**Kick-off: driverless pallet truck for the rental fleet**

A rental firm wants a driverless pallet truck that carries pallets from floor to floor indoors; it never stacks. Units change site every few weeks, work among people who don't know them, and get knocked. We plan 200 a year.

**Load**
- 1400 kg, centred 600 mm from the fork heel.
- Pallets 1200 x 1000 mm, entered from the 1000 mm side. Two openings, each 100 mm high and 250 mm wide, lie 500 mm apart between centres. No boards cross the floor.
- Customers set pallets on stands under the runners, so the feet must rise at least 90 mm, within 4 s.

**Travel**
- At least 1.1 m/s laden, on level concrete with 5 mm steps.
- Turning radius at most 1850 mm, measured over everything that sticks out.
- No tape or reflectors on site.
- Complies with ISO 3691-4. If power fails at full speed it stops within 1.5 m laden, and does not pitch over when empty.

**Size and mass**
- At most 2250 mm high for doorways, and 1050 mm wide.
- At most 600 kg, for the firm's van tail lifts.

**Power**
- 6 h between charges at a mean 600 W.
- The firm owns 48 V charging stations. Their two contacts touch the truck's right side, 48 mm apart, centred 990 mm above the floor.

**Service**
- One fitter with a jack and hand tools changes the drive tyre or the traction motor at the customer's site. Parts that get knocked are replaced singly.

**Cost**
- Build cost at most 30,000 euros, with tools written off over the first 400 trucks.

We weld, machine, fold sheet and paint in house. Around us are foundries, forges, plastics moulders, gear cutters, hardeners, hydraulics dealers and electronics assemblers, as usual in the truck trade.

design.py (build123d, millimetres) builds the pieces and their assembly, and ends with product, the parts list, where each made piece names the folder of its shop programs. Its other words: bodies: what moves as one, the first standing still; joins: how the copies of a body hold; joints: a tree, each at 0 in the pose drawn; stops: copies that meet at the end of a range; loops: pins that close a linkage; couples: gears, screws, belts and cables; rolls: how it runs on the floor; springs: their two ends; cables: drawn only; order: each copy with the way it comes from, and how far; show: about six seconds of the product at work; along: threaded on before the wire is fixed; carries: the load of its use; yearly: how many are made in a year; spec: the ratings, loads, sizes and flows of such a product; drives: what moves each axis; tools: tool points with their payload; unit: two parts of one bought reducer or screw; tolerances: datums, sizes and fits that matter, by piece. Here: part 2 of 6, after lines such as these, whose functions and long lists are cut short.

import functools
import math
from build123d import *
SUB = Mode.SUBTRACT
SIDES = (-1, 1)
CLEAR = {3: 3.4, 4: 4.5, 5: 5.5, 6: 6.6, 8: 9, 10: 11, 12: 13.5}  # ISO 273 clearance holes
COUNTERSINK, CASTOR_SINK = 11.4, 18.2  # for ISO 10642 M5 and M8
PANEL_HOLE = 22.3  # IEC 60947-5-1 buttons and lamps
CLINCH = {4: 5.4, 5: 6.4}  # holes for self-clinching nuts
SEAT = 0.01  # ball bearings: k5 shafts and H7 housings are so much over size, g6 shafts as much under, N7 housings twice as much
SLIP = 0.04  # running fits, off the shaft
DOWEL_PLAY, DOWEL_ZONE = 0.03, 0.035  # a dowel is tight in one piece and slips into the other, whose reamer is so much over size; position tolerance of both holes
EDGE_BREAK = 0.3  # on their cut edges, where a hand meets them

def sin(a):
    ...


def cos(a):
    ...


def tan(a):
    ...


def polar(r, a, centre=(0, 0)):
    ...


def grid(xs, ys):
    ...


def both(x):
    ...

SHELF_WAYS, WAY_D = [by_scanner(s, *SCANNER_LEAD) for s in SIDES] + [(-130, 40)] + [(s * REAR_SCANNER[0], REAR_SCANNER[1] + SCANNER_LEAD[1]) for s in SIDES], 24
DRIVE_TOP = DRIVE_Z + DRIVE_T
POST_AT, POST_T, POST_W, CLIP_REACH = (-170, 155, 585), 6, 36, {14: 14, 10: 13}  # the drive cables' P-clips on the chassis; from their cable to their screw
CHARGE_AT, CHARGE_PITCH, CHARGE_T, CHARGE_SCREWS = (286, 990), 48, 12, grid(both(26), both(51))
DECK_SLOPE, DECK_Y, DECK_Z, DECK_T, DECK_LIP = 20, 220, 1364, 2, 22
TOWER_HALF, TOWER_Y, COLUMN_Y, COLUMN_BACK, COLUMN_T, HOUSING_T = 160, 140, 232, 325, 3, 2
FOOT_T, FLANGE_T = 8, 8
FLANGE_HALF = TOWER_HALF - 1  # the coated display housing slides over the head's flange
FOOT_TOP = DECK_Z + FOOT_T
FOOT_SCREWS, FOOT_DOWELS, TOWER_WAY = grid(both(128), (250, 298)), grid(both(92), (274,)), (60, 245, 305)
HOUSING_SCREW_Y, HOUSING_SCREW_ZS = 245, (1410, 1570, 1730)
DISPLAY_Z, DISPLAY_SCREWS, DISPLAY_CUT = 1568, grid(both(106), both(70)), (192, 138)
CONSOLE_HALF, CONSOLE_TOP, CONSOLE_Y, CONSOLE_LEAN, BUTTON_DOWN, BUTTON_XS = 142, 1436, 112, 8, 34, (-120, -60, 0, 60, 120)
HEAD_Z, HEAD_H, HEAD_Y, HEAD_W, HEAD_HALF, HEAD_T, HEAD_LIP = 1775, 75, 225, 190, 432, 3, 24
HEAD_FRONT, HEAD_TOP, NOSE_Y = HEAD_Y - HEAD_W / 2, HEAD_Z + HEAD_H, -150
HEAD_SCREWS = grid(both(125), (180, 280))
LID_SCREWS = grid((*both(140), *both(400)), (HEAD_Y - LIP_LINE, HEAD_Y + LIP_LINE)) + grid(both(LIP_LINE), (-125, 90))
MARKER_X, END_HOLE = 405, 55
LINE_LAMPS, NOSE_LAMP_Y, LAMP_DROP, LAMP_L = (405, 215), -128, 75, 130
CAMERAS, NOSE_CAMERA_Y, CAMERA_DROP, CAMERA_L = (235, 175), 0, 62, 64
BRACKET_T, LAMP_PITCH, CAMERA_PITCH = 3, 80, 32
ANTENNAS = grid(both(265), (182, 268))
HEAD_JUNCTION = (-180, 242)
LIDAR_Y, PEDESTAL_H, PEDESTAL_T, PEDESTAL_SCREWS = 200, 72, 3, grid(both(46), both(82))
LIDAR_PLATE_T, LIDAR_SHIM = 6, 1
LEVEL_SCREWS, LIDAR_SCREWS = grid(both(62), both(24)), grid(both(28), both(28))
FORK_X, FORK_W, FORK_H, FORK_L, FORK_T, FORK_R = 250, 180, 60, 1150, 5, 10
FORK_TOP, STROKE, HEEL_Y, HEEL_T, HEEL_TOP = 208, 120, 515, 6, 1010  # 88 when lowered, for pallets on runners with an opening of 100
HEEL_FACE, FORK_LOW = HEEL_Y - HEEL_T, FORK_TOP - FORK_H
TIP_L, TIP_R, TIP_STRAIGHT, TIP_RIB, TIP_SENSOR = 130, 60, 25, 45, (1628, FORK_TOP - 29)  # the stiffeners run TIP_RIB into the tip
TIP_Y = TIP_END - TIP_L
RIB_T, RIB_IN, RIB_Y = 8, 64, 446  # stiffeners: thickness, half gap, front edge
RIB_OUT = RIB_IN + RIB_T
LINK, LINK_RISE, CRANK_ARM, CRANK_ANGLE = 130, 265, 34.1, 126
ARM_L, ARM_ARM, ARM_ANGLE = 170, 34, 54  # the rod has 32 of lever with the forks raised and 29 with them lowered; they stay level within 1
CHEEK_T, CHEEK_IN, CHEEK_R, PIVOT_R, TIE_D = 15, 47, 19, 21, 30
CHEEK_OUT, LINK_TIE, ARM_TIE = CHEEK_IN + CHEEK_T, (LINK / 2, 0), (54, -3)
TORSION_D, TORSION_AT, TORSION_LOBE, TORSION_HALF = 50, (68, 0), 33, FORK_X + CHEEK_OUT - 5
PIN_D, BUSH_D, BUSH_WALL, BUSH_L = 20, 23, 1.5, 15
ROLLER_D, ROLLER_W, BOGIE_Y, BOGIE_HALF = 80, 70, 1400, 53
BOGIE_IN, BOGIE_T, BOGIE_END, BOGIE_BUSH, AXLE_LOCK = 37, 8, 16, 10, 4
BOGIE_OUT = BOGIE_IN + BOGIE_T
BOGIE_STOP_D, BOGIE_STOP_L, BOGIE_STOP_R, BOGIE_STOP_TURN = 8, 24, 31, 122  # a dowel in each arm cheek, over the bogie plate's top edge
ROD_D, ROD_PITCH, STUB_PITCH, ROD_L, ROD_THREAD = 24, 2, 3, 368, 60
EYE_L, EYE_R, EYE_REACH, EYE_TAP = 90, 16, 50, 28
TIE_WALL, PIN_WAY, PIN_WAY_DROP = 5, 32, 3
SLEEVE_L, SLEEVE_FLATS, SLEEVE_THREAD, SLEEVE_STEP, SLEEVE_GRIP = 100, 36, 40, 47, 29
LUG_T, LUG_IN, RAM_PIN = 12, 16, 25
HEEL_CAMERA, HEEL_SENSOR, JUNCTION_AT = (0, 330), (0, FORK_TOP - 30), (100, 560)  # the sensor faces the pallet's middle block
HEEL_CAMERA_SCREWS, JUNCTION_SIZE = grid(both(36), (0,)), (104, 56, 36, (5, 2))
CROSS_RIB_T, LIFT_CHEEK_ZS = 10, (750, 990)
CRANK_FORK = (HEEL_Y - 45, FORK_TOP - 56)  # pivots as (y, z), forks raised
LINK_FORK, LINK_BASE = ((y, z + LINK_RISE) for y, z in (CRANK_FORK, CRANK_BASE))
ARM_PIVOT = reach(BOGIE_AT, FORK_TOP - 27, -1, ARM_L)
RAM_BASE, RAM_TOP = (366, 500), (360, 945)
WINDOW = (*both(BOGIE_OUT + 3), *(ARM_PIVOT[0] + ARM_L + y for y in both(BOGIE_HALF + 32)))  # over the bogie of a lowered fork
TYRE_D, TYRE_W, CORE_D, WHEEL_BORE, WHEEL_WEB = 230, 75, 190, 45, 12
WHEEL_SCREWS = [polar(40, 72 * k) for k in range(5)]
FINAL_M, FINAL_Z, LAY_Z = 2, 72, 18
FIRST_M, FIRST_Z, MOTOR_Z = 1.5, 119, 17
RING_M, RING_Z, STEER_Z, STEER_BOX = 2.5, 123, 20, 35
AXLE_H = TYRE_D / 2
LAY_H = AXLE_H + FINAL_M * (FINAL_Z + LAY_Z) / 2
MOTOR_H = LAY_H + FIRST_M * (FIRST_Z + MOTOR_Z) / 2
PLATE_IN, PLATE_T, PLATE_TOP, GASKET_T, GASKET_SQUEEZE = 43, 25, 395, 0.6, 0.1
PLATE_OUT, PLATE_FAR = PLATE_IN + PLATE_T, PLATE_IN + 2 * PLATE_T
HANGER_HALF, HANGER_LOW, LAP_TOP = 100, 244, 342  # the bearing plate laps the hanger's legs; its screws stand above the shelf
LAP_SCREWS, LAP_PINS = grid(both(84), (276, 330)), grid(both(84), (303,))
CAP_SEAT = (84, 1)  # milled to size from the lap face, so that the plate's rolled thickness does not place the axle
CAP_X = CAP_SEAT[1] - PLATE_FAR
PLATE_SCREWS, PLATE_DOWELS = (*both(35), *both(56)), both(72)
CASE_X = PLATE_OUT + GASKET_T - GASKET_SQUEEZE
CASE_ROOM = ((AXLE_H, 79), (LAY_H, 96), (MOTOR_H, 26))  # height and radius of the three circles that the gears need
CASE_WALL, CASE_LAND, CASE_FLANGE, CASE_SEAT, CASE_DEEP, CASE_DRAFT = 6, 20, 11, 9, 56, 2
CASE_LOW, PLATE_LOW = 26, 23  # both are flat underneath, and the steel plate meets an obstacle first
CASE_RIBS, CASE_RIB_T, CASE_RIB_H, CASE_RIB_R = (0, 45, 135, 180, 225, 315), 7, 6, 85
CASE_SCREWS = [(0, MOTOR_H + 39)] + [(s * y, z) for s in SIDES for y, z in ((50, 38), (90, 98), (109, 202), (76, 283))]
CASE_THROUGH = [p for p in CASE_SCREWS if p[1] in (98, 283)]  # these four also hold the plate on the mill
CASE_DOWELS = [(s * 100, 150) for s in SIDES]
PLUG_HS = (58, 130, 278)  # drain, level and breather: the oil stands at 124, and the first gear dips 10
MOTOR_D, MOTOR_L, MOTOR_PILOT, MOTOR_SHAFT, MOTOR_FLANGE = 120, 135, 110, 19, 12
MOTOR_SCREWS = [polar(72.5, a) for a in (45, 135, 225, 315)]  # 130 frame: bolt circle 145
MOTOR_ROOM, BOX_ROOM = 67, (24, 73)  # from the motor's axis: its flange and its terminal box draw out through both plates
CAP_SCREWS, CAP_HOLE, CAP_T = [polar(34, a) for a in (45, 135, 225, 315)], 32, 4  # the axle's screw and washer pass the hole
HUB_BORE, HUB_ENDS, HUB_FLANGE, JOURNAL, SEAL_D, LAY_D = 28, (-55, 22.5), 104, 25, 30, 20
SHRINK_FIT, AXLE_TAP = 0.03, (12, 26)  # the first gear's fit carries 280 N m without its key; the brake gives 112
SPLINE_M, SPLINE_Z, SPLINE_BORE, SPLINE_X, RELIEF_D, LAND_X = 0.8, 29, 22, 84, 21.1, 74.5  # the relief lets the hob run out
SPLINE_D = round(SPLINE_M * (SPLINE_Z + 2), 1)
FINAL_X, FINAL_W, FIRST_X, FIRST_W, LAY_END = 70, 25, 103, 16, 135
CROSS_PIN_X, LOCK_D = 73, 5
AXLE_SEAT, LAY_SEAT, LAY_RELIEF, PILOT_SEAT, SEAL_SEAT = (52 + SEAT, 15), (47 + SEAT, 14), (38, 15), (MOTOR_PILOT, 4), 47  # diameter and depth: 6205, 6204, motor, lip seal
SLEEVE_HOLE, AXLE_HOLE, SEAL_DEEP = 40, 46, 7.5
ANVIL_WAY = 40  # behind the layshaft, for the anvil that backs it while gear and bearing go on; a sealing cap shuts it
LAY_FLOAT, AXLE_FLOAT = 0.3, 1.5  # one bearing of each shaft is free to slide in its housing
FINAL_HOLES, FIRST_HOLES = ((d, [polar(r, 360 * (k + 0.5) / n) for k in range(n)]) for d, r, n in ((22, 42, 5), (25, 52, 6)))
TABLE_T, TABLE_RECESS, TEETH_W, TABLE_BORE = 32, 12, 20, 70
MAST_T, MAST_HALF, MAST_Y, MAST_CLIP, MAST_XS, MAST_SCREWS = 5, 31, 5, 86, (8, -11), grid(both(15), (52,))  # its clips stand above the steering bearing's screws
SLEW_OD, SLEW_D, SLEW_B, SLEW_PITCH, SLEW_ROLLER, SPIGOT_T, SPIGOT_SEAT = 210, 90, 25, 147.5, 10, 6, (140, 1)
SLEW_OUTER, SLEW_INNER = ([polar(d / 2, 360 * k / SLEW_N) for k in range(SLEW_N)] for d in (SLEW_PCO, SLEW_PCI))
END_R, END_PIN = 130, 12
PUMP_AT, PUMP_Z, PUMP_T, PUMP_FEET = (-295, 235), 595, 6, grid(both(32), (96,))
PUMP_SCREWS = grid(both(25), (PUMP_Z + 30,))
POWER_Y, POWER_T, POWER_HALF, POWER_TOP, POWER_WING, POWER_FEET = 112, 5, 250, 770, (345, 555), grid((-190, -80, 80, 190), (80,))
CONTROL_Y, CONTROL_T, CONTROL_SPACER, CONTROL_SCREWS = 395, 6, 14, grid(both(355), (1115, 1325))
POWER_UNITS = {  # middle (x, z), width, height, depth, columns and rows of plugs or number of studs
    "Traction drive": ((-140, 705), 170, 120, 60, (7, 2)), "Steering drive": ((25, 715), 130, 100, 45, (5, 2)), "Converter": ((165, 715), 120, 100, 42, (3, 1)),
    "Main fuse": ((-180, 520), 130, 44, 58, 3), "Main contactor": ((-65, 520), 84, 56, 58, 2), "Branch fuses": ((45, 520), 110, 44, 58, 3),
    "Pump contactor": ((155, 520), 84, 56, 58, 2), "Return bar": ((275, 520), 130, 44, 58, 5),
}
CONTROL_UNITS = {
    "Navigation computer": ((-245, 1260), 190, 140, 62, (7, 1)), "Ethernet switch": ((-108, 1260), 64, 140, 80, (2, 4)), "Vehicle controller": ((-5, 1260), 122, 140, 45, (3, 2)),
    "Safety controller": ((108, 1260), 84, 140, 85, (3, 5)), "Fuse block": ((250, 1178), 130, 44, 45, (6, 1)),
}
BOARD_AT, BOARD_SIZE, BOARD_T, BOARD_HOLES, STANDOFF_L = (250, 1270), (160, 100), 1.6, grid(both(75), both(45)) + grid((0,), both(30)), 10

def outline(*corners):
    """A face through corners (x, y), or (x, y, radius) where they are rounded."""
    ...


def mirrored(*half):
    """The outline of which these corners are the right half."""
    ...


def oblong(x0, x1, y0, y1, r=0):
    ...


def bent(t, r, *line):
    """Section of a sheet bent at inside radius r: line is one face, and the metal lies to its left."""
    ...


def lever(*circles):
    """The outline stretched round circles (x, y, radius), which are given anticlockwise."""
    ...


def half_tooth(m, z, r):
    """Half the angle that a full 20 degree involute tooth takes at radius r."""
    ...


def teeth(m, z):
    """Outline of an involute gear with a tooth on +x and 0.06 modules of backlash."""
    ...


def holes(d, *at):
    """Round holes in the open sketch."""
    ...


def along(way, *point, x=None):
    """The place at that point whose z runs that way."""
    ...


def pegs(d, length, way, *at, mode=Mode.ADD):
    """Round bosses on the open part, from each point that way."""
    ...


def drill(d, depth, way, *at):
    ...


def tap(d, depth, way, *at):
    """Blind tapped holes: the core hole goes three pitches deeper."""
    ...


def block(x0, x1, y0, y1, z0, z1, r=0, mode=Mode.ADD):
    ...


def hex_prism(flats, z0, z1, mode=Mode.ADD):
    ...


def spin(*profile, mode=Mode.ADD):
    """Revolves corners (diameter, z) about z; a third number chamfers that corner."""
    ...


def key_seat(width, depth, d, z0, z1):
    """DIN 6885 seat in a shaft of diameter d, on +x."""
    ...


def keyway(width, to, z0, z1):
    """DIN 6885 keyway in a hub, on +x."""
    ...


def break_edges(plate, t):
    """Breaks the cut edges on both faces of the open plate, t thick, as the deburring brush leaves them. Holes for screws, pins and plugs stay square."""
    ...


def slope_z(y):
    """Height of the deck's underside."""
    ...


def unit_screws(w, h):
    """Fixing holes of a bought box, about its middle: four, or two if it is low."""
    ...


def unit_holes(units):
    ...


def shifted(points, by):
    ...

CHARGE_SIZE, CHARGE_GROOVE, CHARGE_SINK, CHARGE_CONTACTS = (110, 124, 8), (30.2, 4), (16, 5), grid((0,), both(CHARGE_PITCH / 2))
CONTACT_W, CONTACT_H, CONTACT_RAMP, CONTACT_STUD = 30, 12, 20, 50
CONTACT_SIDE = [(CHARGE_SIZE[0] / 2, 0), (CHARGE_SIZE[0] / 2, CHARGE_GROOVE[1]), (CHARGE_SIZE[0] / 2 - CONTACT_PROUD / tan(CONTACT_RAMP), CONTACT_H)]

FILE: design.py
def make_charge_block():
    (wide, high, corner), (across, deep) = CHARGE_SIZE, CHARGE_GROOVE
    with BuildPart() as holder:
        block(*both(wide / 2), *both(high / 2), 0, CHARGE_T, corner)
        for _, y in CHARGE_CONTACTS:  # the grooves keep the contacts from turning
            block(*both(wide), y - across / 2, y + across / 2, CHARGE_T - deep, CHARGE_T, mode=SUB)
        drill(CLEAR[8], CHARGE_T, "+Z", *[(x, y, 0) for x, y in CHARGE_CONTACTS])
        drill(CLEAR[5], CHARGE_T, "+Z", *[(x, y, 0) for x, y in CHARGE_SCREWS])
        drill(*CHARGE_SINK, "-Z", *[(x, y, CHARGE_T) for x, y in CHARGE_SCREWS])  # screws and washers lie under the block's face
    return holder.part


def make_charge_contact():
    """A pad along the way of travel, which the charger's shoe runs onto from either end."""
    with BuildPart() as contact:
        extrude(Plane.XZ * mirrored(*CONTACT_SIDE), CONTACT_W / 2, both=True)
        drill(8, CONTACT_H, "+Z", (0, 0, 0))
    return contact.part


# ---------------------------------------------------------------- tower and head
def make_tower_foot(brushed=True):
    with BuildPart() as foot:
        with BuildSketch():
            add(oblong(*both(TOWER_HALF + 8), COLUMN_Y + 1, COLUMN_BACK + 8, 5))
            add(oblong(*both(TOWER_WAY[0]), *TOWER_WAY[1:], 15), mode=SUB)
            holes(CLEAR[8], *FOOT_SCREWS)
            holes(8, *FOOT_DOWELS)
        extrude(amount=FOOT_T)
        if brushed:
            break_edges(foot, FOOT_T)
    return foot.part


def make_column():
    with BuildPart() as column:
        extrude(Plane.XY.offset(FOOT_TOP) * bent(COLUMN_T, 5, (TOWER_HALF, COLUMN_Y + 1), (TOWER_HALF, COLUMN_BACK), (-TOWER_HALF, COLUMN_BACK), (-TOWER_HALF, COLUMN_Y + 1)), HEAD_Z - FLANGE_T - FOOT_TOP)
        for s in SIDES:
            drill(CLINCH[5], COLUMN_T, (-s, 0, 0), *[(s * TOWER_HALF, HOUSING_SCREW_Y, z) for z in HOUSING_SCREW_ZS])
    return column.part


HEAD_WAY = oblong(-70, 70, 195, 290, 15)  # for the head's cables


def make_head_flange(brushed=True):
    with BuildPart() as flange:
        with BuildSketch():
            add(outline((-FLANGE_HALF, TOWER_Y + 6, 14), (FLANGE_HALF, TOWER_Y + 6, 14), (FLANGE_HALF, COLUMN_BACK, 8), (-FLANGE_HALF, COLUMN_BACK, 8)))
            add(HEAD_WAY, mode=SUB)
            holes(8, *HEAD_SCREWS)
        extrude(amount=FLANGE_T)
        if brushed:
            break_edges(flange, FLANGE_T)
    return flange.part


def make_display_housing(brushed=True):
    half, back, gap = TOWER_HALF + HOUSING_T, HOUSING_SCREW_Y + 12, DECK_T + 1.5
    with BuildPart() as housing:
        extrude(Plane.XY.offset(1300) * bent(HOUSING_T, 14, (-half, back), (-half, TOWER_Y), (half, TOWER_Y), (half, back)), HEAD_Z - 1 - 1300)
        low, knee = slope_z(TOWER_Y + 16) + gap, FOOT_TOP + 1
        extrude(Plane.YZ * outline((100, 1290), (300, 1290), (300, knee), (DECK_Y + 8, knee), (DECK_Y, DECK_Z + gap), (TOWER_Y + 16, low), (100, low)), 200, both=True, mode=SUB)
        front = Plane.XZ.offset(-TOWER_Y)
        extrude(front * Pos(0, DISPLAY_Z) * oblong(*both(DISPLAY_CUT[0] / 2), *both(DISPLAY_CUT[1] / 2), 3), -HOUSING_T, mode=SUB)
        extrude(front * oblong(-138, 138, 1368, CONSOLE_TOP - 10, 5), -HOUSING_T, mode=SUB)  # for the buttons' contact blocks
        drill(CLINCH[4], HOUSING_T, "+Y", *[(x, TOWER_Y, DISPLAY_Z + z) for x, z in DISPLAY_SCREWS])
        for s in SIDES:
            drill(CLEAR[5], HOUSING_T, (-s, 0, 0), *[(s * half, HOUSING_SCREW_Y, z) for z in HOUSING_SCREW_ZS])
        if brushed:
            break_edges(housing, HOUSING_T)
    return housing.part


CONSOLE_LOW = CONSOLE_TOP - 88
CONSOLE_FOOT = (CONSOLE_Y - (CONSOLE_TOP - CONSOLE_LOW) * tan(CONSOLE_LEAN), CONSOLE_LOW)


def button_at(x):
    """On the console's face, z pointing outward."""
    return along((0, -cos(CONSOLE_LEAN), sin(CONSOLE_LEAN)), x, CONSOLE_Y - BUTTON_DOWN * tan(CONSOLE_LEAN), CONSOLE_TOP - BUTTON_DOWN)


def make_console():
    with BuildPart() as console:
        extrude(Plane.YZ * bent(HOUSING_T, 4, (TOWER_Y, CONSOLE_TOP), (CONSOLE_Y, CONSOLE_TOP), CONSOLE_FOOT, (TOWER_Y, CONSOLE_LOW)), CONSOLE_HALF, both=True)
        with Locations(*[button_at(x) for x in BUTTON_XS]):
            Cylinder(PANEL_HOLE / 2, 3 * HOUSING_T, mode=SUB)
    return console.part


def make_console_cheek():
    with BuildPart() as cheek:
        extrude(outline((TOWER_Y, CONSOLE_TOP), (CONSOLE_Y, CONSOLE_TOP, 4 + HOUSING_T), (*CONSOLE_FOOT, 4 + HOUSING_T), (TOWER_Y, CONSOLE_LOW)), HOUSING_T)
    return cheek.part


def head_section():
    """A lipped channel, about the middle of its underside."""
    half = HEAD_W / 2
    return bent(HEAD_T, 3, (HEAD_LIP - half, HEAD_H), (-half, HEAD_H), (-half, 0), (half, 0), (half, HEAD_H), (half - HEAD_LIP, HEAD_H))


LAMP_SCREWS = [(s * LINE_LAMPS[0], LINE_LAMPS[1] + y) for s in SIDES for y in both(LAMP_PITCH / 2)] + grid(both(LAMP_PITCH / 2), (NOSE_LAMP_Y,))
CAMERA_SCREWS = [(s * CAMERAS[0] + x, CAMERAS[1]) for s in SIDES for x in both(CAMERA_PITCH / 2)] + grid(both(CAMERA_PITCH / 2), (NOSE_CAMERA_Y,))
LAMP_WAYS = [(s * (LINE_LAMPS[0] - 45), LINE_LAMPS[1]) for s in SIDES] + [(0, NOSE_LAMP_Y + 55)]
CAMERA_WAYS = grid(both(CAMERAS[0]), (CAMERAS[1] + 45,)) + [(0, NOSE_CAMERA_Y + 45)]


def make_crossbar():
    with BuildPart() as bar:
        extrude(Plane.YZ * Pos(HEAD_Y, 0) * head_section(), HEAD_HALF, both=True)
        extrude(HEAD_WAY, HEAD_T, mode=SUB)
        extrude(Plane.XZ.offset(-HEAD_FRONT) * oblong(-50, 50, 22, HEAD_H - 22, 10), -HEAD_T, mode=SUB)  # into the nose
        drill(CLEAR[8], HEAD_T, "+Z", *[(x, y, 0) for x, y in HEAD_SCREWS])
        drill(CLINCH[4], HEAD_T, "+Z", *[(x, y, 0) for x, y in shifted([(v, u) for u, v in unit_screws(*JUNCTION_SIZE[:2])], HEAD_JUNCTION)])
        drill(CLINCH[5], HEAD_T, "+Z", *[(x, y, 0) for x, y in LAMP_SCREWS + CAMERA_SCREWS if y > HEAD_FRONT])
        drill(14, HEAD_T, "+Z", *[(x, y, 0) for x, y in LAMP_WAYS + CAMERA_WAYS if y > HEAD_FRONT])
        drill(CLINCH[5], HEAD_T, "-Z", *[(x, y, HEAD_H) for x, y in LID_SCREWS if y > HEAD_FRONT])
        drill(CLEAR[12], HEAD_T, "+Y", *[(x, HEAD_FRONT, HEAD_H / 2) for x in both(MARKER_X)])
    return bar.part


def make_nose():
    with BuildPart() as nose:
        extrude(Plane.XZ.offset(-HEAD_FRONT) * head_section(), HEAD_FRONT - NOSE_Y)
        drill(CLINCH[5], HEAD_T, "+Z", *[(x, y, 0) for x, y in LAMP_SCREWS + CAMERA_SCREWS if y < HEAD_FRONT])
        drill(14, HEAD_T, "+Z", *[(x, y, 0) for x, y in LAMP_WAYS + CAMERA_WAYS if y < HEAD_FRONT])
        drill(CLINCH[5], HEAD_T, "-Z", *[(x, y, HEAD_H) for x, y in LID_SCREWS if y < HEAD_FRONT])
    return nose.part


def make_end_plate():
    with BuildPart() as end:
        with BuildSketch():
            add(oblong(*both(HEAD_W / 2), *both(HEAD_H / 2), 6))
            holes(PANEL_HOLE, (END_HOLE, 0))
        extrude(amount=HEAD_T)
    return end.part


def make_head_lid(brushed=True):
    half, nose = HEAD_HALF + HEAD_T, HEAD_W / 2
    with BuildPart() as lid:
        with BuildSketch():
            add(mirrored((nose - 3, NOSE_Y - HEAD_T, 5), (nose - 3, HEAD_FRONT + 3, 3), (half, HEAD_FRONT + 3, 5), (half, HEAD_FRONT + HEAD_W - 3, 5)))
            holes(CLEAR[5], *LID_SCREWS)
            holes(CLEAR[12], *ANTENNAS)
            holes(CLINCH[5], *shifted(PEDESTAL_SCREWS, (0, LIDAR_Y)))
            holes(WAY_D, (0, LIDAR_Y))
        extrude(amount=HEAD_T)
        if brushed:
            break_edges(lid, HEAD_T)
    return lid.part


def make_lidar_pedestal():
    """A hat section, about the lidar's axis on the lid."""
    t, top = PEDESTAL_T, PEDESTAL_H - PEDESTAL_T
    (_, front), (_, back) = PEDESTAL_SCREWS[:2]
    with BuildPart() as pedestal:
        extrude(Plane.YZ * bent(t, 3, (front - 9, 0), (front + 19, 0), (-45, top), (45, top), (back - 19, 0), (back + 9, 0)), 72, both=True)
        drill(CLEAR[5], t, "+Z", *[(x, y, 0) for x, y in PEDESTAL_SCREWS])
        drill(CLINCH[5], t, "+Z", *[(x, y, top) for x, y in LEVEL_SCREWS])
        drill(WAY_D, t, "+Z", (0, 0, top))
    return pedestal.part


def make_lidar_plate():
    with BuildPart() as plate:
        with BuildSketch():
            add(oblong(-72, 72, -48, 48, 20))
            holes(CLEAR[5], *LEVEL_SCREWS)
            holes(WAY_D + 10, (0, 0))
        extrude(amount=LIDAR_PLATE_T)
        with Locations(*[along("-Z", x, y, 0) for x, y in LIDAR_SCREWS]):
            CounterSinkHole(CLEAR[5] / 2, COUNTERSINK / 2, counter_sink_angle=90)
    return plate.part


def yoke(span, drop, width, pitch):
    """A tilting bracket that hangs under z = 0, its pivot along x."""
    half = span / 2 + BRACKET_T
    with BuildPart() as bracket:
        extrude(Plane.XZ * bent(BRACKET_T, 3, (half, -drop - width), (half, 0), (-half, 0), (-half, -drop - width)), width / 2, both=True)
        extrude(Plane.YZ * outline((-width / 2, 1), (-width / 2, -drop - width / 2, width / 2), (width / 2, -drop - width / 2, width / 2), (width / 2, 1)), span, both=True, mode=Mode.INTERSECT)
        drill(CLEAR[5], BRACKET_T, "-Z", *[(x, 0, 0) for x in both(pitch / 2)])
        drill(CLEAR[6], 2 * half, "+X", (-half, 0, -drop))
    return bracket.part


def make_lamp_bracket():
    return yoke(LAMP_L, LAMP_DROP, 28, LAMP_PITCH)


def make_camera_bracket():
    return yoke(CAMERA_L, CAMERA_DROP, 28, CAMERA_PITCH)


# ---------------------------------------------------------------- fork frame and lift linkage
def fork_channel():
    """About its centre line; y and z as in the truck."""
    half = FORK_W / 2
    with BuildPart() as fork:
        extrude(Plane.XZ.offset(-TIP_Y) * bent(FORK_T, FORK_R, (half, FORK_LOW), (half, FORK_TOP), (-half, FORK_TOP), (-half, FORK_LOW)), TIP_Y - HEEL_FACE)
        block(*WINDOW, FORK_TOP - FORK_T, FORK_TOP, 10, SUB)
    return fork.part


def make_fork():
    with BuildPart() as fork:
        add(fork_channel())
        break_edges(fork, FORK_T)
        with Locations(*[along((s, 0, 0), s * FORK_W / 2, ARM_PIVOT[0], ARM_PIVOT[1] - PIN_WAY_DROP) for s in SIDES]):  # lets in the arm's pin, its circlips and the pliers
            CounterSinkHole(PIN_WAY / 2, PIN_WAY / 2 + EDGE_BREAK, FORK_W / 2, counter_sink_angle=90)
    return fork.part


def make_stiffener(brushed=True):
    """Runs from the tip along the fork and up the heel plate."""
    under, lug, end = FORK_TOP - FORK_T, CRANK_FORK[1] - CHEEK_R, TIP_Y + TIP_RIB
    with BuildPart() as rib:
        with BuildSketch():
            add(outline((RIB_Y, lug, 22), (HEEL_Y - 15, lug, 30), (HEEL_Y + 25, FORK_LOW + 3, 40), (end - 80, FORK_LOW + 3, 40), (end, under - 20, 5), (end, under), (HEEL_FACE, under), (HEEL_FACE, HEEL_TOP - 10), (RIB_Y, HEEL_TOP - 10, 8)))
            holes(PIN_D, CRANK_FORK, LINK_FORK, ARM_PIVOT)
        extrude(amount=RIB_T)
        if brushed:
            break_edges(rib, RIB_T)
    return rib.part


def tip_corners():
    """Plan of a fork's tip, from its root at y = 0."""
    half, centre = FORK_W / 2, TIP_L - TIP_R
    taper = math.atan2(half, centre - TIP_STRAIGHT) - math.asin(TIP_R / math.hypot(half, centre - TIP_STRAIGHT))
    return (half, 0), (half, TIP_STRAIGHT), (0, centre + TIP_R / math.sin(taper)), (-half, TIP_STRAIGHT), (-half, 0)


def make_tip_plate():
    right, *rounded, left = tip_corners()
    with BuildPart() as tip:
        with BuildSketch():
            add(outline(right, *[(*corner, TIP_R) for corner in rounded], left))
            add(Pos(0, -TIP_Y) * oblong(*WINDOW, 10), mode=SUB)
        extrude(amount=FORK_T)
    return tip.part


def make_tip_guard():
    """Carries the fork's flanges on round the tip, butt welded to them over their whole depth."""
    with BuildPart() as guard:
        extrude(bent(FORK_T, TIP_R - FORK_T, *tip_corners()), FORK_T - FORK_H)
        drill(14, 3 * FORK_T, "-Y", (0, TIP_L + 1, TIP_SENSOR[1] - FORK_TOP + FORK_T))  # the sensor looks through here
    return guard.part


def make_sensor_plate():
    top = FORK_TOP - FORK_T - TIP_SENSOR[1]
    with BuildPart() as plate:
        with BuildSketch():
            add(mirrored((20, -18, 6), (20, top)))
            holes(12, (0, 0))  # M12 x 1
        extrude(amount=5)
    return plate.part


def make_heel_plate(brushed=True):
    near, far = FORK_X - FORK_W / 2, FORK_X + FORK_W / 2
    with BuildPart() as heel:
        with BuildSketch():
            add(mirrored((near - 0.3, FORK_LOW, 4), (near - 0.3, FORK_TOP), (far, FORK_TOP), (far, HEEL_TOP, 25)))
            add(Pos(HEEL_CAMERA) * oblong(-22, 22, -13, 13, 6), mode=SUB)
            holes(12, HEEL_SENSOR)  # M12 x 1
            holes(4, *shifted(unit_screws(*JUNCTION_SIZE[:2]), JUNCTION_AT))
        extrude(amount=HEEL_T)
        with Locations(*[along("-Z", x, z, 0) for x, z in shifted(HEEL_CAMERA_SCREWS, HEEL_CAMERA)]):
            CounterSinkHole(CLEAR[5] / 2, COUNTERSINK / 2, counter_sink_angle=90)
        if brushed:
            break_edges(heel, HEEL_T)
    return heel.part


def make_cross_rib():
    with BuildPart() as rib:
        block(*both(FORK_X - RIB_OUT), RIB_Y, HEEL_FACE, 0, CROSS_RIB_T)
    return rib.part


def make_lift_cheek():
    (low, high), nose, throat = LIFT_CHEEK_ZS, RAM_TOP[0] - 28, RAM_TOP[1] - 30
    with BuildPart() as cheek:
        with BuildSketch():
            add(outline((HEEL_FACE, low), (HEEL_FACE, high), (nose, high, 28), (nose, throat, 25), (RIB_Y, throat, 25), (RIB_Y + 14, low)))
            holes(RAM_PIN, RAM_TOP)
        extrude(amount=LUG_T)
    return cheek.part


CRANK_EYE, ARM_EYE = polar(CRANK_ARM, 180 - CRANK_ANGLE, (LINK, 0)), polar(ARM_ARM, -ARM_ANGLE)
CRANK_LOCKS, ARM_LOCKS, LOCK_REACH = [(CRANK_EYE, 20)], [(ARM_EYE, 235), ((ARM_L, 0), 75)], CHEEK_R + 4
BOGIE_STOP = polar(BOGIE_STOP_R, BOGIE_STOP_TURN, (ARM_L, 0))


def lock_holes(locks):
    """Cross holes for the spring pins that lock pins in a cheek."""
    for at, turn in locks:
        drill(LOCK_D, 2 * LOCK_REACH, (-cos(turn), -sin(turn), 0), (*polar(LOCK_REACH, turn, at), CHEEK_T / 2))


def make_crank_cheek():
    """From its pivot on the chassis, along x to its pivot on the fork frame."""
    with BuildPart() as cheek:
        with BuildSketch():
            add(lever((0, 0, CHEEK_R), (*TORSION_AT, TORSION_LOBE), (LINK, 0, CHEEK_R), (*CRANK_EYE, CHEEK_R), (*TORSION_AT, TORSION_LOBE)))
            holes(TORSION_D + 0.2, TORSION_AT)
            holes(BUSH_D, (0, 0), (LINK, 0))
            holes(PIN_D, CRANK_EYE)
        extrude(amount=CHEEK_T)
        lock_holes(CRANK_LOCKS)
    return cheek.part


def make_link_cheek():
    with BuildPart() as cheek:
        with BuildSketch():
            add(lever((0, 0, CHEEK_R + 1), (LINK, 0, CHEEK_R + 1)))
            holes(BUSH_D, (0, 0), (LINK, 0))
        extrude(amount=CHEEK_T)
    return cheek.part


def make_arm_cheek():
    """From its pivot in the fork, along x to the bogie."""
    with BuildPart() as cheek:
        with BuildSketch():
            add(lever((0, 0, PIVOT_R), (*ARM_EYE, CHEEK_R), (ARM_L, 0, CHEEK_R), (*BOGIE_STOP, 10)))
            holes(BUSH_D, (0, 0))
            holes(PIN_D, ARM_EYE, (ARM_L, 0))
            holes(BOGIE_STOP_D, BOGIE_STOP)
        extrude(amount=CHEEK_T)
        lock_holes(ARM_LOCKS)
    return cheek.part


def cross_tube(d, half):
    with BuildPart() as tube:
        spin((d - 2 * TIE_WALL, -half), (d, -half), (d, half), (d - 2 * TIE_WALL, half))
    return tube.part


def make_tie_tube():
    return cross_tube(TIE_D, CHEEK_IN)


def make_torsion_tube():
    """Through all four crank cheeks, so that both forks rise together."""
    return cross_tube(TORSION_D, TORSION_HALF)


def make_bogie_plate():
    """About its pin; a roller's axle is pinned in each end."""
    with BuildPart() as plate:
        with BuildSketch():
            add(lever((-BOGIE_HALF, 0, BOGIE_END), (0, 0, PIVOT_R), (BOGIE_HALF, 0, BOGIE_END), (0, 0, PIVOT_R)))
            holes(BUSH_D, (0, 0))
            holes(PIN_D, *grid(both(BOGIE_HALF), (0,)))
        extrude(amount=BOGIE_T)
        drill(AXLE_LOCK, 2 * PIVOT_R, "-Y", *[(x, PIVOT_R, BOGIE_T / 2) for x in both(BOGIE_HALF)])
    return plate.part


def make_rod_eye():
    """A solid block about its pin; the rod is screwed home into its +x end, so that no weld takes the pull."""
    half = EYE_L / 2
    with BuildPart() as eye:
        extrude(outline((-EYE_R, -EYE_R, EYE_R), (EYE_REACH, -EYE_R), (EYE_REACH, EYE_R), (-EYE_R, EYE_R, EYE_R)), half, both=True)
        hub_bore(BUSH_D, -half, half)
        drill(ROD_D, EYE_TAP, "-X", (EYE_REACH, 0, 0))  # M24 x 2
        drill(ROD_D - ROD_PITCH, EYE_TAP + 3 * ROD_PITCH, "-X", (EYE_REACH, 0, 0))
    return eye.part


def make_pull_rod():
    """Both ends are threaded M24 x 2."""
    with BuildPart() as rod:
        pegs(ROD_D, ROD_L, "+Z", (0, 0, 0))
    return rod.part


def make_rod_stub():
    """Threaded M24 x 2 for its eye, and M24 x 3 at the far end."""
    with BuildPart() as stub:
        pegs(ROD_D, ROD_L, "+Z", (0, 0, 0))
    return stub.part


def make_rod_sleeve():
    """Levels a fork with the rod in place: M24 x 2 from z = 0 and M24 x 3 from the far end, so a turn is 1 mm."""
    fine, coarse, far = ROD_D - ROD_PITCH, ROD_D - STUB_PITCH, SLEEVE_L - SLEEVE_THREAD
    with BuildPart() as sleeve:
        hex_prism(SLEEVE_FLATS, 0, SLEEVE_L)
        spin((0, 0), (ROD_D, 0), (ROD_D, SLEEVE_THREAD), (fine, SLEEVE_THREAD), (fine, SLEEVE_STEP), (coarse, SLEEVE_STEP), (coarse, far), (ROD_D, far), (ROD_D, SLEEVE_L), (0, SLEEVE_L), mode=SUB)
    return sleeve.part


CIRCLIPS = {20: (19, 1.3, 1.2), 25: (23.9, 1.3, 1.2)}  # DIN 471: groove diameter, groove width, ring thickness


def clip_pin(d, half):
    """A ground pin with a circlip groove on each side of the lugs' width."""
    (groove, wide, _), over = CIRCLIPS[d], d - SLIP
    end = [(over, half), (groove, half), (groove, half + wide), (over, half + wide), (over, half + 4, 1), (0, half + 4)]
    with BuildPart() as pin:
        spin(*[(p[0], -p[1], *p[2:]) for p in reversed(end)], *end)
    return pin.part


PIVOT_GRIP, RAM_GRIP = RIB_OUT + 0.6, LUG_IN + LUG_T + 0.6


def make_pivot_pin():
    return clip_pin(PIN_D, PIVOT_GRIP)


def make_cylinder_pin():
    return clip_pin(RAM_PIN, RAM_GRIP)


def locked_pin(d, half, lock, *heights):
    with BuildPart() as pin:
        spin((0, -half), (d, -half, 1), (d, half, 1), (0, half))
        drill(lock, d + 2, "+X", *[(-d / 2 - 1, 0, z) for z in heights])
    return pin.part


def make_rod_pin():
    return locked_pin(PIN_D - SLIP, CHEEK_OUT, LOCK_D, CHEEK_OUT - CHEEK_T / 2)


def make_roller_axle():
    return locked_pin(PIN_D - SEAT, BOGIE_OUT, AXLE_LOCK, *both(BOGIE_OUT - BOGIE_T / 2))  # g6 in the 6204 bearings, whose outer rings turn


def make_roller_spacer():
    long = BOGIE_IN - ROLLER_W / 2 - 0.4
    with BuildPart() as ring:
        spin((PIN_D + 0.2, 0), (28, 0), (28, long), (PIN_D + 0.2, long))
    return ring.part


# ---------------------------------------------------------------- drive unit
def case_outline(grow):
    (low, a), (middle, b), (high, c) = CASE_ROOM
    return lever((0, low, a + grow), (0, middle, b + grow), (0, high, c + grow), (0, middle, b + grow))


TOP_TAP, TOP_DOWEL, CASE_TAP, CASE_DOWEL, CAP_TAP, MOTOR_TAP, LAP_PIN, SPOT_FACE = (10, 19), (8, 14), (6, 13), (6, 11), (5, 12), (8, 15), (8, 21), 12  # diameter and depth
TOP_SCREWS, TOP_DOWELS = ([(y, PLATE_TOP, PLATE_T / 2) for y in ys] for ys in (PLATE_SCREWS, PLATE_DOWELS))
BRIDGE_H = PLATE_TOP - MOTOR_H - MOTOR_ROOM


def make_gear_plate(brushed=True):
    """z runs from the wheel's side to the gears' side. Only the two sealed shafts and the capped way for the anvil pass through to the oil."""
    (low, a), (middle, b), _ = CASE_ROOM
    with BuildPart() as plate:
        with BuildSketch():
            add(lever((0, low, a + CASE_LAND), (0, middle, b + CASE_LAND)))
            add(mirrored((b + CASE_LAND, middle), (b + CASE_LAND, 250, 60), (85, 330, 60), (85, PLATE_TOP, 4)))
            add(oblong(*both(a), 0, PLATE_LOW), mode=SUB)
            holes(SEAL_SEAT, (0, AXLE_H))
            holes(ANVIL_WAY, (0, LAY_H))
            holes(SLEEVE_HOLE, (0, MOTOR_H))
            holes(6, *CASE_THROUGH)
        extrude(amount=PLATE_T)
        if brushed:
            chamfer([edge for face in plate.faces().filter_by(Plane.XY) for edge in face.outer_wire().edges()], EDGE_BREAK)
        drill(AXLE_SEAT[0], AXLE_SEAT[1] + AXLE_FLOAT, "-Z", (0, AXLE_H, PLATE_T))  # 6205
        drill(*LAY_SEAT, "-Z", (0, LAY_H, PLATE_T))  # 6204
        drill(*PILOT_SEAT, "+Z", (0, MOTOR_H, 0))
        drill(SEAL_SEAT, SEAL_DEEP, "-Z", (0, MOTOR_H, PLATE_T))
        tap(*MOTOR_TAP, "+Z", *[(y, z, 0) for y, z in shifted(MOTOR_SCREWS, (0, MOTOR_H))])
        tap(*CASE_TAP, "-Z", *[(y, z, PLATE_T) for y, z in CASE_SCREWS if (y, z) not in CASE_THROUGH])
        drill(*CASE_DOWEL, "-Z", *[(y, z, PLATE_T) for y, z in CASE_DOWELS])
        tap(*TOP_TAP, "-Y", *TOP_SCREWS)
        drill(*TOP_DOWEL, "-Y", *TOP_DOWELS)
    return plate.part


def make_hanger_plate():
    """Straddles the motor and ends above the tyre; z runs from the outside to the wheel's side."""
    top, (box, box_top) = MOTOR_H + MOTOR_ROOM, BOX_ROOM
    with BuildPart() as plate:
        with BuildSketch():
            add(oblong(*both(HANGER_HALF), HANGER_LOW, PLATE_TOP, 4))
            add(mirrored((MOTOR_ROOM, AXLE_H), (MOTOR_ROOM, top, 5), (box, top), (box, MOTOR_H + box_top, 4)), mode=SUB)
            holes(8, *LAP_SCREWS)
        extrude(amount=PLATE_T)
        drill(*LAP_PIN, "+Z", *[(y, z, 0) for y, z in LAP_PINS])
        drill(TOP_TAP[0], BRIDGE_H, "-Y", *TOP_SCREWS)
        drill(*TOP_DOWEL, "-Y", *TOP_DOWELS)
    return plate.part


def make_bearing_plate():
    """It slides off its dowels, with bearing and cap, to change the wheel; z runs from the outside to the wheel's side."""
    with BuildPart() as plate:
        with BuildSketch():
            add(mirrored((0, AXLE_H - 46), (40, AXLE_H - 46, 40), (HANGER_HALF, HANGER_LOW - 10, 40), (HANGER_HALF, LAP_TOP, 4)))
            holes(AXLE_HOLE, (0, AXLE_H))
            add(oblong(*both(MOTOR_ROOM), MOTOR_H - MOTOR_ROOM, PLATE_TOP, 12), mode=SUB)
            holes(CLEAR[8], *LAP_SCREWS)
            holes(LAP_PIN[0] + DOWEL_PLAY, *LAP_PINS)
        extrude(amount=PLATE_T)
        drill(*CAP_SEAT, "+Z", (0, AXLE_H, 0))
        drill(*AXLE_SEAT, "+Z", (0, AXLE_H, CAP_SEAT[1]))  # 6205
        tap(*CAP_TAP, "+Z", *[(y, z, CAP_SEAT[1]) for y, z in shifted(CAP_SCREWS, (0, AXLE_H))])
    return plate.part

CASE_TOP, BOSS_FACE = CASE_DEEP + CASE_WALL, LAY_END - 14 - CASE_X


def drafted(z0, z1, grow, draft=CASE_DRAFT):
    """The case's outline between two heights, narrowing from grow at z0."""
    return Solid.make_loft([(Pos(0, 0, z) * case_outline(grow - abs(z - z0) * tan(draft))).outer_wire() for z in (z0, z1)], ruled=True)


def case_flange(to):
    """From the joint face to that height."""
    with BuildPart() as flange:
        add(drafted(0, to, CASE_LAND))
        extrude(Plane.YZ * outline((0, 0), (CASE_LOW, 0), (CASE_LOW + abs(to) * tan(CASE_DRAFT), to), (0, to)), CASE_ROOM[0][1], both=True, mode=SUB)
    return flange.part


def case_rib():
    """Runs out along x from the layshaft's boss, on top of the case."""
    with BuildPart() as rib:
        extrude(Plane.XY.offset(-1) * oblong(20, CASE_RIB_R, *both(CASE_RIB_T / 2), CASE_RIB_T / 2), CASE_RIB_H + 1, taper=2 * CASE_DRAFT)
    return rib.part


def boss(d, z0, z1, at, mode=Mode.ADD):
    """A cast boss, d across at z1."""
    with Locations(along("+Z" if z1 > z0 else "-Z", *at, z0)):
        Cone(d / 2 + abs(z1 - z0) * tan(2 * CASE_DRAFT), d / 2, abs(z1 - z0), align=(Align.CENTER, Align.CENTER, Align.MIN), mode=mode)


def gear_room():
    """The hollow of the case, round the layshaft's boss."""
    with BuildPart() as room:
        add(drafted(0, CASE_DEEP, 0))
        boss(62, CASE_DEEP, BOSS_FACE, (0, LAY_H), SUB)
        fillet(room.faces().filter_by(Plane.XY).sort_by(Axis.Z)[-1].edges(), 3)
    return room.part


def gear_case_block(stock):
    """The outside as cast, with so much stock on the plugs' bosses."""
    with BuildPart() as case:
        add(case_flange(CASE_FLANGE))
        add(drafted(CASE_FLANGE, CASE_TOP, CASE_WALL))
        fillet(case.faces().sort_by(Axis.Z)[-1].edges(), 6)
        boss(62, CASE_TOP, CASE_TOP + 11, (0, LAY_H))
        for h in PLUG_HS:
            boss(24, CASE_TOP, CASE_TOP + 6 + stock, (0, h))
        with Locations((0, LAY_H, CASE_TOP)), Locations(*[Rot(0, 0, a) for a in CASE_RIBS]):
            add(case_rib())
        for z in (CASE_FLANGE, CASE_TOP):
            fillet([e for f in case.faces().filter_by(Plane.XY) if abs(f.center().Z - z) < 0.01 for w in f.inner_wires() for e in w.edges()], 3)
    return case.part


def make_gear_case():
    with BuildPart() as case:
        add(gear_case_block(0))
        chamfer(case.faces().sort_by(Axis.Z)[0].outer_wire().edges(), EDGE_BREAK)  # the joint face's rim
        add(gear_room(), mode=SUB)
        drill(LAY_SEAT[0], LAY_SEAT[1] + LAY_FLOAT, "+Z", (0, LAY_H, BOSS_FACE))  # 6204
        drill(*LAY_RELIEF, "+Z", (0, LAY_H, BOSS_FACE))
        drill(CLEAR[6], CASE_FLANGE, "+Z", *[(y, z, 0) for y, z in CASE_SCREWS])
        drill(SPOT_FACE, 8, "+Z", *[(y, z, CASE_SEAT) for y, z in CASE_SCREWS])  # spot faces
        drill(CASE_DOWEL[0] + DOWEL_PLAY, CASE_FLANGE + 1, "+Z", *[(y, z, 0) for y, z in CASE_DOWELS])
        drill(12, 14, "+Z", *[(0, h, CASE_DEEP - 1) for h in PLUG_HS])  # M12 x 1.5
    return case.part


def make_gasket():
    with BuildPart() as gasket:
        with BuildSketch():
            add(case_outline(CASE_LAND - 0.5))
            add(case_outline(0.5), mode=SUB)
            add(oblong(*both(CASE_ROOM[0][1]), 0, CASE_LOW + 0.5), mode=SUB)
            holes(CLEAR[6], *CASE_SCREWS, *CASE_DOWELS)
        extrude(amount=GASKET_T)
    return gasket.part


FINAL_END = FINAL_X + FINAL_W
LAY_SHOULDER = FINAL_END + AXLE_FLOAT + 1  # the first gear's hub clears the final gear wherever the axle floats
HUB_KEY, FIRST_KEY = (8, 7, 63, -17), (8, 7, 20, LAY_SHOULDER + 11.5)  # width, height, length, middle
KEY_FIT = 0.02  # P9: the keys sit tight in their shafts
KEY_SINK, KEY_RISE = {5: 3, 6: 3.5, 8: 4}, {5: 2.3, 6: 2.8, 8: 3.3}  # DIN 6885 depths in shaft and hub
HUB_KEYWAY, SMALL_KEYWAY = ((w, d / 2 + KEY_RISE[w]) for w, d in ((8, HUB_BORE), (6, LAY_D)))
SPLINE_FLANK = [(s, d / 2) for s in SIDES for d in (SPLINE_BORE, SPLINE_M * SPLINE_Z, SPLINE_D + 0.16)[::-s]]
SPLINE_WAY = [polar(r, 360 * k / SPLINE_Z + s * (half_tooth(SPLINE_M, SPLINE_Z, r) + math.degrees(SLIP / r))) for k in range(SPLINE_Z) for s, r in SPLINE_FLANK]  # the broach's section
FINAL_BORE, SMALL_BORE, SLEEVE_BORE, SLEEVE_X, SLEEVE_FLOOR, NECK_D = JOURNAL + 2 * SEAT, LAY_D + 2 * SEAT, MOTOR_SHAFT + 0.02, PLATE_IN + 6, PLATE_IN + 41, 20


def seat_for(key, d):
    key_seat(key[0] - KEY_FIT, KEY_SINK[key[0]], d, key[3] - key[2] / 2, key[3] + key[2] / 2)


def hub_bore(d, z0, z1):
    """A through bore with a lead-in at each end."""
    spin((0, z0), (d + 1.2, z0), (d, z0 + 0.6), (d, z1 - 0.6), (d + 1.2, z1), (0, z1), mode=SUB)


def make_axle():
    """z is the truck's x. A spline drives it, a key the hub; a screw in its end clamps the outer bearing, which slides on."""
    (groove, wide, _), seat, loose, (near, hub) = CIRCLIPS[JOURNAL], JOURNAL + SEAT, JOURNAL - SEAT, HUB_ENDS
    left, right = CAP_X + 0.5, FINAL_END
    with BuildPart() as axle:
        spin((0, left), (loose, left, 1), (loose, near + 1), (HUB_BORE - SEAT, near + 1, 0.5), (HUB_BORE - SEAT, hub), (38, hub, 0.5), (38, PLATE_IN - 2, 0.5),
             (SEAL_D, PLATE_IN - 2), (SEAL_D, PLATE_OUT - 15, 1), (seat, PLATE_OUT - 15), (seat, LAND_X - 0.6), (SPLINE_D, LAND_X), (RELIEF_D, LAND_X), (RELIEF_D, SPLINE_X), (SPLINE_D, SPLINE_X),
             (SPLINE_D, right), (groove, right), (groove, right + wide), (SPLINE_D, right + wide), (SPLINE_D, right + 5, 1), (0, right + 5))
        tap(*AXLE_TAP, "+Z", (0, 0, left))
        seat_for(HUB_KEY, HUB_BORE)
        with BuildSketch(Plane.XY.offset(SPLINE_X)):
            Circle(JOURNAL)
            add(teeth(SPLINE_M, SPLINE_Z), mode=SUB)
        extrude(amount=right + 5 - SPLINE_X, mode=SUB)
    return axle.part


def make_wheel_hub():
    """The wheel slides on from -z and is bolted to the flange."""
    (near, far), pilot, face = HUB_ENDS, WHEEL_BORE - 0.05, WHEEL_WEB / 2
    with BuildPart() as hub:
        spin((HUB_BORE, near, 0.5), (pilot, near, 1), (pilot, face), (HUB_FLANGE, face, 0.5), (HUB_FLANGE, far, 0.5), (HUB_BORE, far, 0.5))
        keyway(*HUB_KEYWAY, near, far)
        drill(10, far - face, "+Z", *[(x, y, face) for x, y in WHEEL_SCREWS])
    return hub.part


def make_hub_spacer():
    long = HUB_ENDS[0] - CAP_X - AXLE_SEAT[1]
    with BuildPart() as spacer:
        spin((JOURNAL + 0.2, 0), (33, 0, 0.3), (33, long, 0.3), (JOURNAL + 0.2, long))
    return spacer.part


CAP_DEEP = 20


def make_bearing_cap():
    with BuildPart() as cap:
        spin((46, 0, 0.5), (82, 0, 0.5), (82, 6, 0.5), (54, 6), (54, CAP_DEEP + CAP_T, 1.5), (CAP_HOLE, CAP_DEEP + CAP_T), (CAP_HOLE, CAP_DEEP), (46, CAP_DEEP))
        drill(CLEAR[5], 6, "+Z", *[(x, y, 0) for x, y in CAP_SCREWS])
    return cap.part


def make_final_gear():
    with BuildPart() as gear:
        extrude(Plane.XY.offset(FINAL_X) * teeth(FINAL_M, FINAL_Z), FINAL_W)
        pegs(33, FINAL_X - PLATE_OUT, "+Z", (0, 0, PLATE_OUT))  # bears on the inner ring
        spin((0, PLATE_OUT), (FINAL_BORE + 1.2, PLATE_OUT), (FINAL_BORE, PLATE_OUT + 0.6), (FINAL_BORE, LAND_X + 2), (0, LAND_X + 2), mode=SUB)  # centres it
        extrude(outline(*SPLINE_WAY), FINAL_END, mode=SUB)
        drill(FINAL_HOLES[0], FINAL_W, "+Z", *[(x, y, FINAL_X) for x, y in FINAL_HOLES[1]])
    return gear.part


def make_layshaft():
    seat, start, tight = LAY_D + SEAT, PLATE_OUT - 14, HUB_BORE + SHRINK_FIT
    with BuildPart() as shaft:
        spin((0, start), (seat, start, 1), (seat, PLATE_OUT), (26, PLATE_OUT), (26, LAY_SHOULDER), (tight, LAY_SHOULDER), (tight, LAY_END - 14, 1), (seat, LAY_END - 14), (seat, LAY_END, 1), (0, LAY_END))
        extrude(Plane.XY.offset(FINAL_X - 0.5) * teeth(FINAL_M, LAY_Z), LAY_SHOULDER - FINAL_X + 0.5)
        seat_for(FIRST_KEY, HUB_BORE)
    return shaft.part


def make_first_gear():
    """Shrunk on the layshaft, and keyed."""
    end = FIRST_X + FIRST_W
    with BuildPart() as gear:
        extrude(Plane.XY.offset(FIRST_X) * teeth(FIRST_M, FIRST_Z), FIRST_W)
        pegs(48, FIRST_X - LAY_SHOULDER, "+Z", (0, 0, LAY_SHOULDER))
        hub_bore(HUB_BORE, LAY_SHOULDER, end)
        keyway(*HUB_KEYWAY, 0, end)
        drill(FIRST_HOLES[0], FIRST_W, "+Z", *[(x, y, FIRST_X) for x, y in FIRST_HOLES[1]])
    return gear.part


NECK_X, SPUR_X, SPUR_END = SLEEVE_FLOOR + 4, FIRST_X - 1, FIRST_X + FIRST_W + 1


def make_motor_pinion():
    """A sleeve on the motor's shaft, ground for its lip seal; the neck lets the hob run out."""
    with BuildPart() as pinion:
        spin((SLEEVE_BORE, SLEEVE_X, 0.5), (SEAL_D, SLEEVE_X, 0.5), (SEAL_D, NECK_X, 0.75), (NECK_D, NECK_X), (NECK_D, FIRST_X), (0, FIRST_X), (0, SLEEVE_FLOOR), (SLEEVE_BORE, SLEEVE_FLOOR))
        extrude(Plane.XY.offset(SPUR_X) * teeth(FIRST_M, MOTOR_Z), SPUR_END - SPUR_X)
        drill(LOCK_D, 32, "+X", (-16, 0, CROSS_PIN_X))
    return pinion.part


TABLE_SCREWS, TABLE_DOWELS = (grid(both(PLATE_IN + PLATE_T / 2), ys) for ys in (PLATE_SCREWS, PLATE_DOWELS))
TABLE_FLOOR, TABLE_HEAD, TABLE_SINK = TABLE_T - TABLE_RECESS, 18, 11


def make_turntable():
    with BuildPart() as table:
        extrude(Plane.XY.offset(TABLE_T - TEETH_W) * teeth(RING_M, RING_Z), TEETH_W)
        pegs(230, TABLE_T - TEETH_W, "+Z", (0, 0, 0))
        spin((0, 0), (TABLE_BORE + 4, 0), (TABLE_BORE, 2), (TABLE_BORE, TABLE_FLOOR - 1.5), (158, TABLE_FLOOR - 1.5), (158, TABLE_FLOOR), (SLEW_OD, TABLE_FLOOR), (SLEW_OD, TABLE_T - 1), (SLEW_OD + 2, TABLE_T), (0, TABLE_T), mode=SUB)
        drill(8, TABLE_FLOOR, "+Z", *[(x, y, 0) for x, y in SLEW_OUTER])
        drill(TOP_DOWEL[0] + DOWEL_PLAY, TABLE_FLOOR, "+Z", *[(x, y, 0) for x, y in TABLE_DOWELS])
        drill(6, TABLE_FLOOR, "+Z", *[(x, y, 0) for x, y in MAST_SCREWS])
        drill(CLEAR[10], TABLE_FLOOR, "+Z", *[(x, y, 0) for x, y in TABLE_SCREWS])
        drill(TABLE_HEAD, TABLE_SINK, "-Z", *[(x, y, TABLE_FLOOR) for x, y in TABLE_SCREWS])
        drill(END_PIN, TEETH_W, "-Z", (-END_R, 0, TABLE_T))
    return table.part


def make_cable_mast():
    """Screwed under the turntable, it rises through the bore and grips the drive cables where they begin to turn."""
    (large, small), foot = MAST_XS, MAST_SCREWS[0][1] + 12
    with BuildPart() as mast:
        extrude(Plane.YZ * bent(MAST_T, MAST_T, (MAST_Y, MAST_CLIP + 10), (MAST_Y, -MAST_T), (foot, -MAST_T)), MAST_HALF, both=True)
        drill(CLEAR[6], MAST_T, "-Z", *[(x, y, 0) for x, y in MAST_SCREWS])
        drill(5, MAST_T, "+Y", (large + CLIP_REACH[14], MAST_Y, MAST_CLIP), (small - CLIP_REACH[10], MAST_Y, MAST_CLIP))
    return mast.part


def make_spigot():
    """Centres the steering bearing's inner ring in the drive plate."""
    pilot = SLEW_D - 0.02
    with BuildPart() as spigot:
        spin((76, -8, 1.5), (pilot, -8, 1), (pilot, 0), (136, 0), (136, SPIGOT_T), (pilot, SPIGOT_T), (pilot, SPIGOT_T + 8, 1), (76, SPIGOT_T + 8, 1.5))
        drill(CLEAR[8], SPIGOT_T, "+Z", *[(x, y, 0) for x, y in SLEW_INNER])
    return spigot.part


PINION_W, PINION_L, STEER_KEY = 26, 36, (6, 6, 25, 18)


def make_steering_pinion():
    with BuildPart() as pinion:
        extrude(teeth(RING_M, STEER_Z), PINION_W)
        pegs(38, PINION_L, "+Z", (0, 0, 0))
        hub_bore(SMALL_BORE, 0, PINION_L)
        keyway(*SMALL_KEYWAY, 0, PINION_L)
    return pinion.part


def make_end_washer():
    with BuildPart() as washer:
        with BuildSketch():
            Circle(15)
            holes(CLEAR[6], (0, 0))
        extrude(amount=4)
    return washer.part


# ---------------------------------------------------------------- electrics' carriers
def make_pump_bracket():
    """About the power pack's axis, on the drive plate."""
    top = PUMP_SCREWS[0][1] - DRIVE_TOP
    with BuildPart() as bracket:
        extrude(Plane.YZ * bent(PUMP_T, 8, (50, top + 20), (50, 0), (PUMP_FEET[0][1] + 16, 0)), 50, both=True)
        drill(CLEAR[8], PUMP_T, "+Y", *[(x, 50, top) for x, _ in PUMP_SCREWS])
        drill(CLEAR[8], PUMP_T, "+Z", *[(x, y, 0) for x, y in PUMP_FEET])
    return bracket.part


def make_power_panel():
    """x, y and z as in the truck."""
    back, (end, shoulder) = POWER_Y + POWER_T, POWER_WING
    with BuildPart() as panel:
        extrude(Plane.YZ.offset(-POWER_HALF) * bent(POWER_T, 7, (POWER_FEET[0][1] - 12, DRIVE_TOP), (back, DRIVE_TOP), (back, POWER_TOP)), POWER_HALF + end)
        extrude(Plane.XZ.offset(-POWER_Y) * oblong(POWER_HALF, end + 20, shoulder, POWER_TOP + 20, 12), -POWER_T, mode=SUB)
        for s in SIDES:  # cable windows
            extrude(Plane.XZ.offset(-POWER_Y) * oblong(s * 8, s * 215, 560, 625, 12), -POWER_T, mode=SUB)
        drill(4, POWER_T, "+Y", *[(x, POWER_Y, z) for x, z in unit_holes(POWER_UNITS)])
        drill(CLEAR[6], POWER_T, "+Z", *[(x, y, DRIVE_TOP) for x, y in POWER_FEET])
    return panel.part


def make_control_panel():
    (x, low), (_, high) = CONTROL_SCREWS[-2:]
    with BuildPart() as panel:
        with BuildSketch():
            add(oblong(*both(x + 14), low - 14, high + 14, 8))
            holes(CLEAR[5], *CONTROL_SCREWS)
            holes(4, *unit_holes(CONTROL_UNITS))
            holes(3, *shifted(BOARD_HOLES, BOARD_AT))
        extrude(amount=CONTROL_T)
    return panel.part


def make_io_board():
    with BuildPart() as board:
        with BuildSketch():
            Rectangle(*BOARD_SIZE)
            holes(3.2, *BOARD_HOLES)
        extrude(amount=BOARD_T)
    return board.part


# ---------------------------------------------------------------- standard parts
@functools.cache
def make_cap_screw(d, length):  # ISO 4762
    head, key = {3: (5.5, 2.5), 4: (7, 3), 5: (8.5, 4), 6: (10, 5), 8: (13, 6), 10: (16, 8), 12: (18, 10)}[d]
    with BuildPart() as screw:
        spin((0, -length), (d, -length, 0.45), (d, 0), (head, 0), (head, d, d / 10), (0, d))
        hex_prism(key, 0.45 * d, d, SUB)
    return screw.part


@functools.cache
def make_button_screw(d, length):  # ISO 7380
    head, high, key = {4: (7.6, 2.2, 2.5), 5: (9.5, 2.75, 3), 6: (10.5, 3.3, 4)}[d]
    with BuildPart() as screw:
        spin((0, -length), (d, -length, 0.5), (d, 0), (head, 0), (head, 0.15 * high), (0.9 * head, 0.4 * high), (0.68 * head, 0.76 * high), (0.46 * head, high), (0, high))
        hex_prism(key, 0.4 * high, high, SUB)
    return screw.part
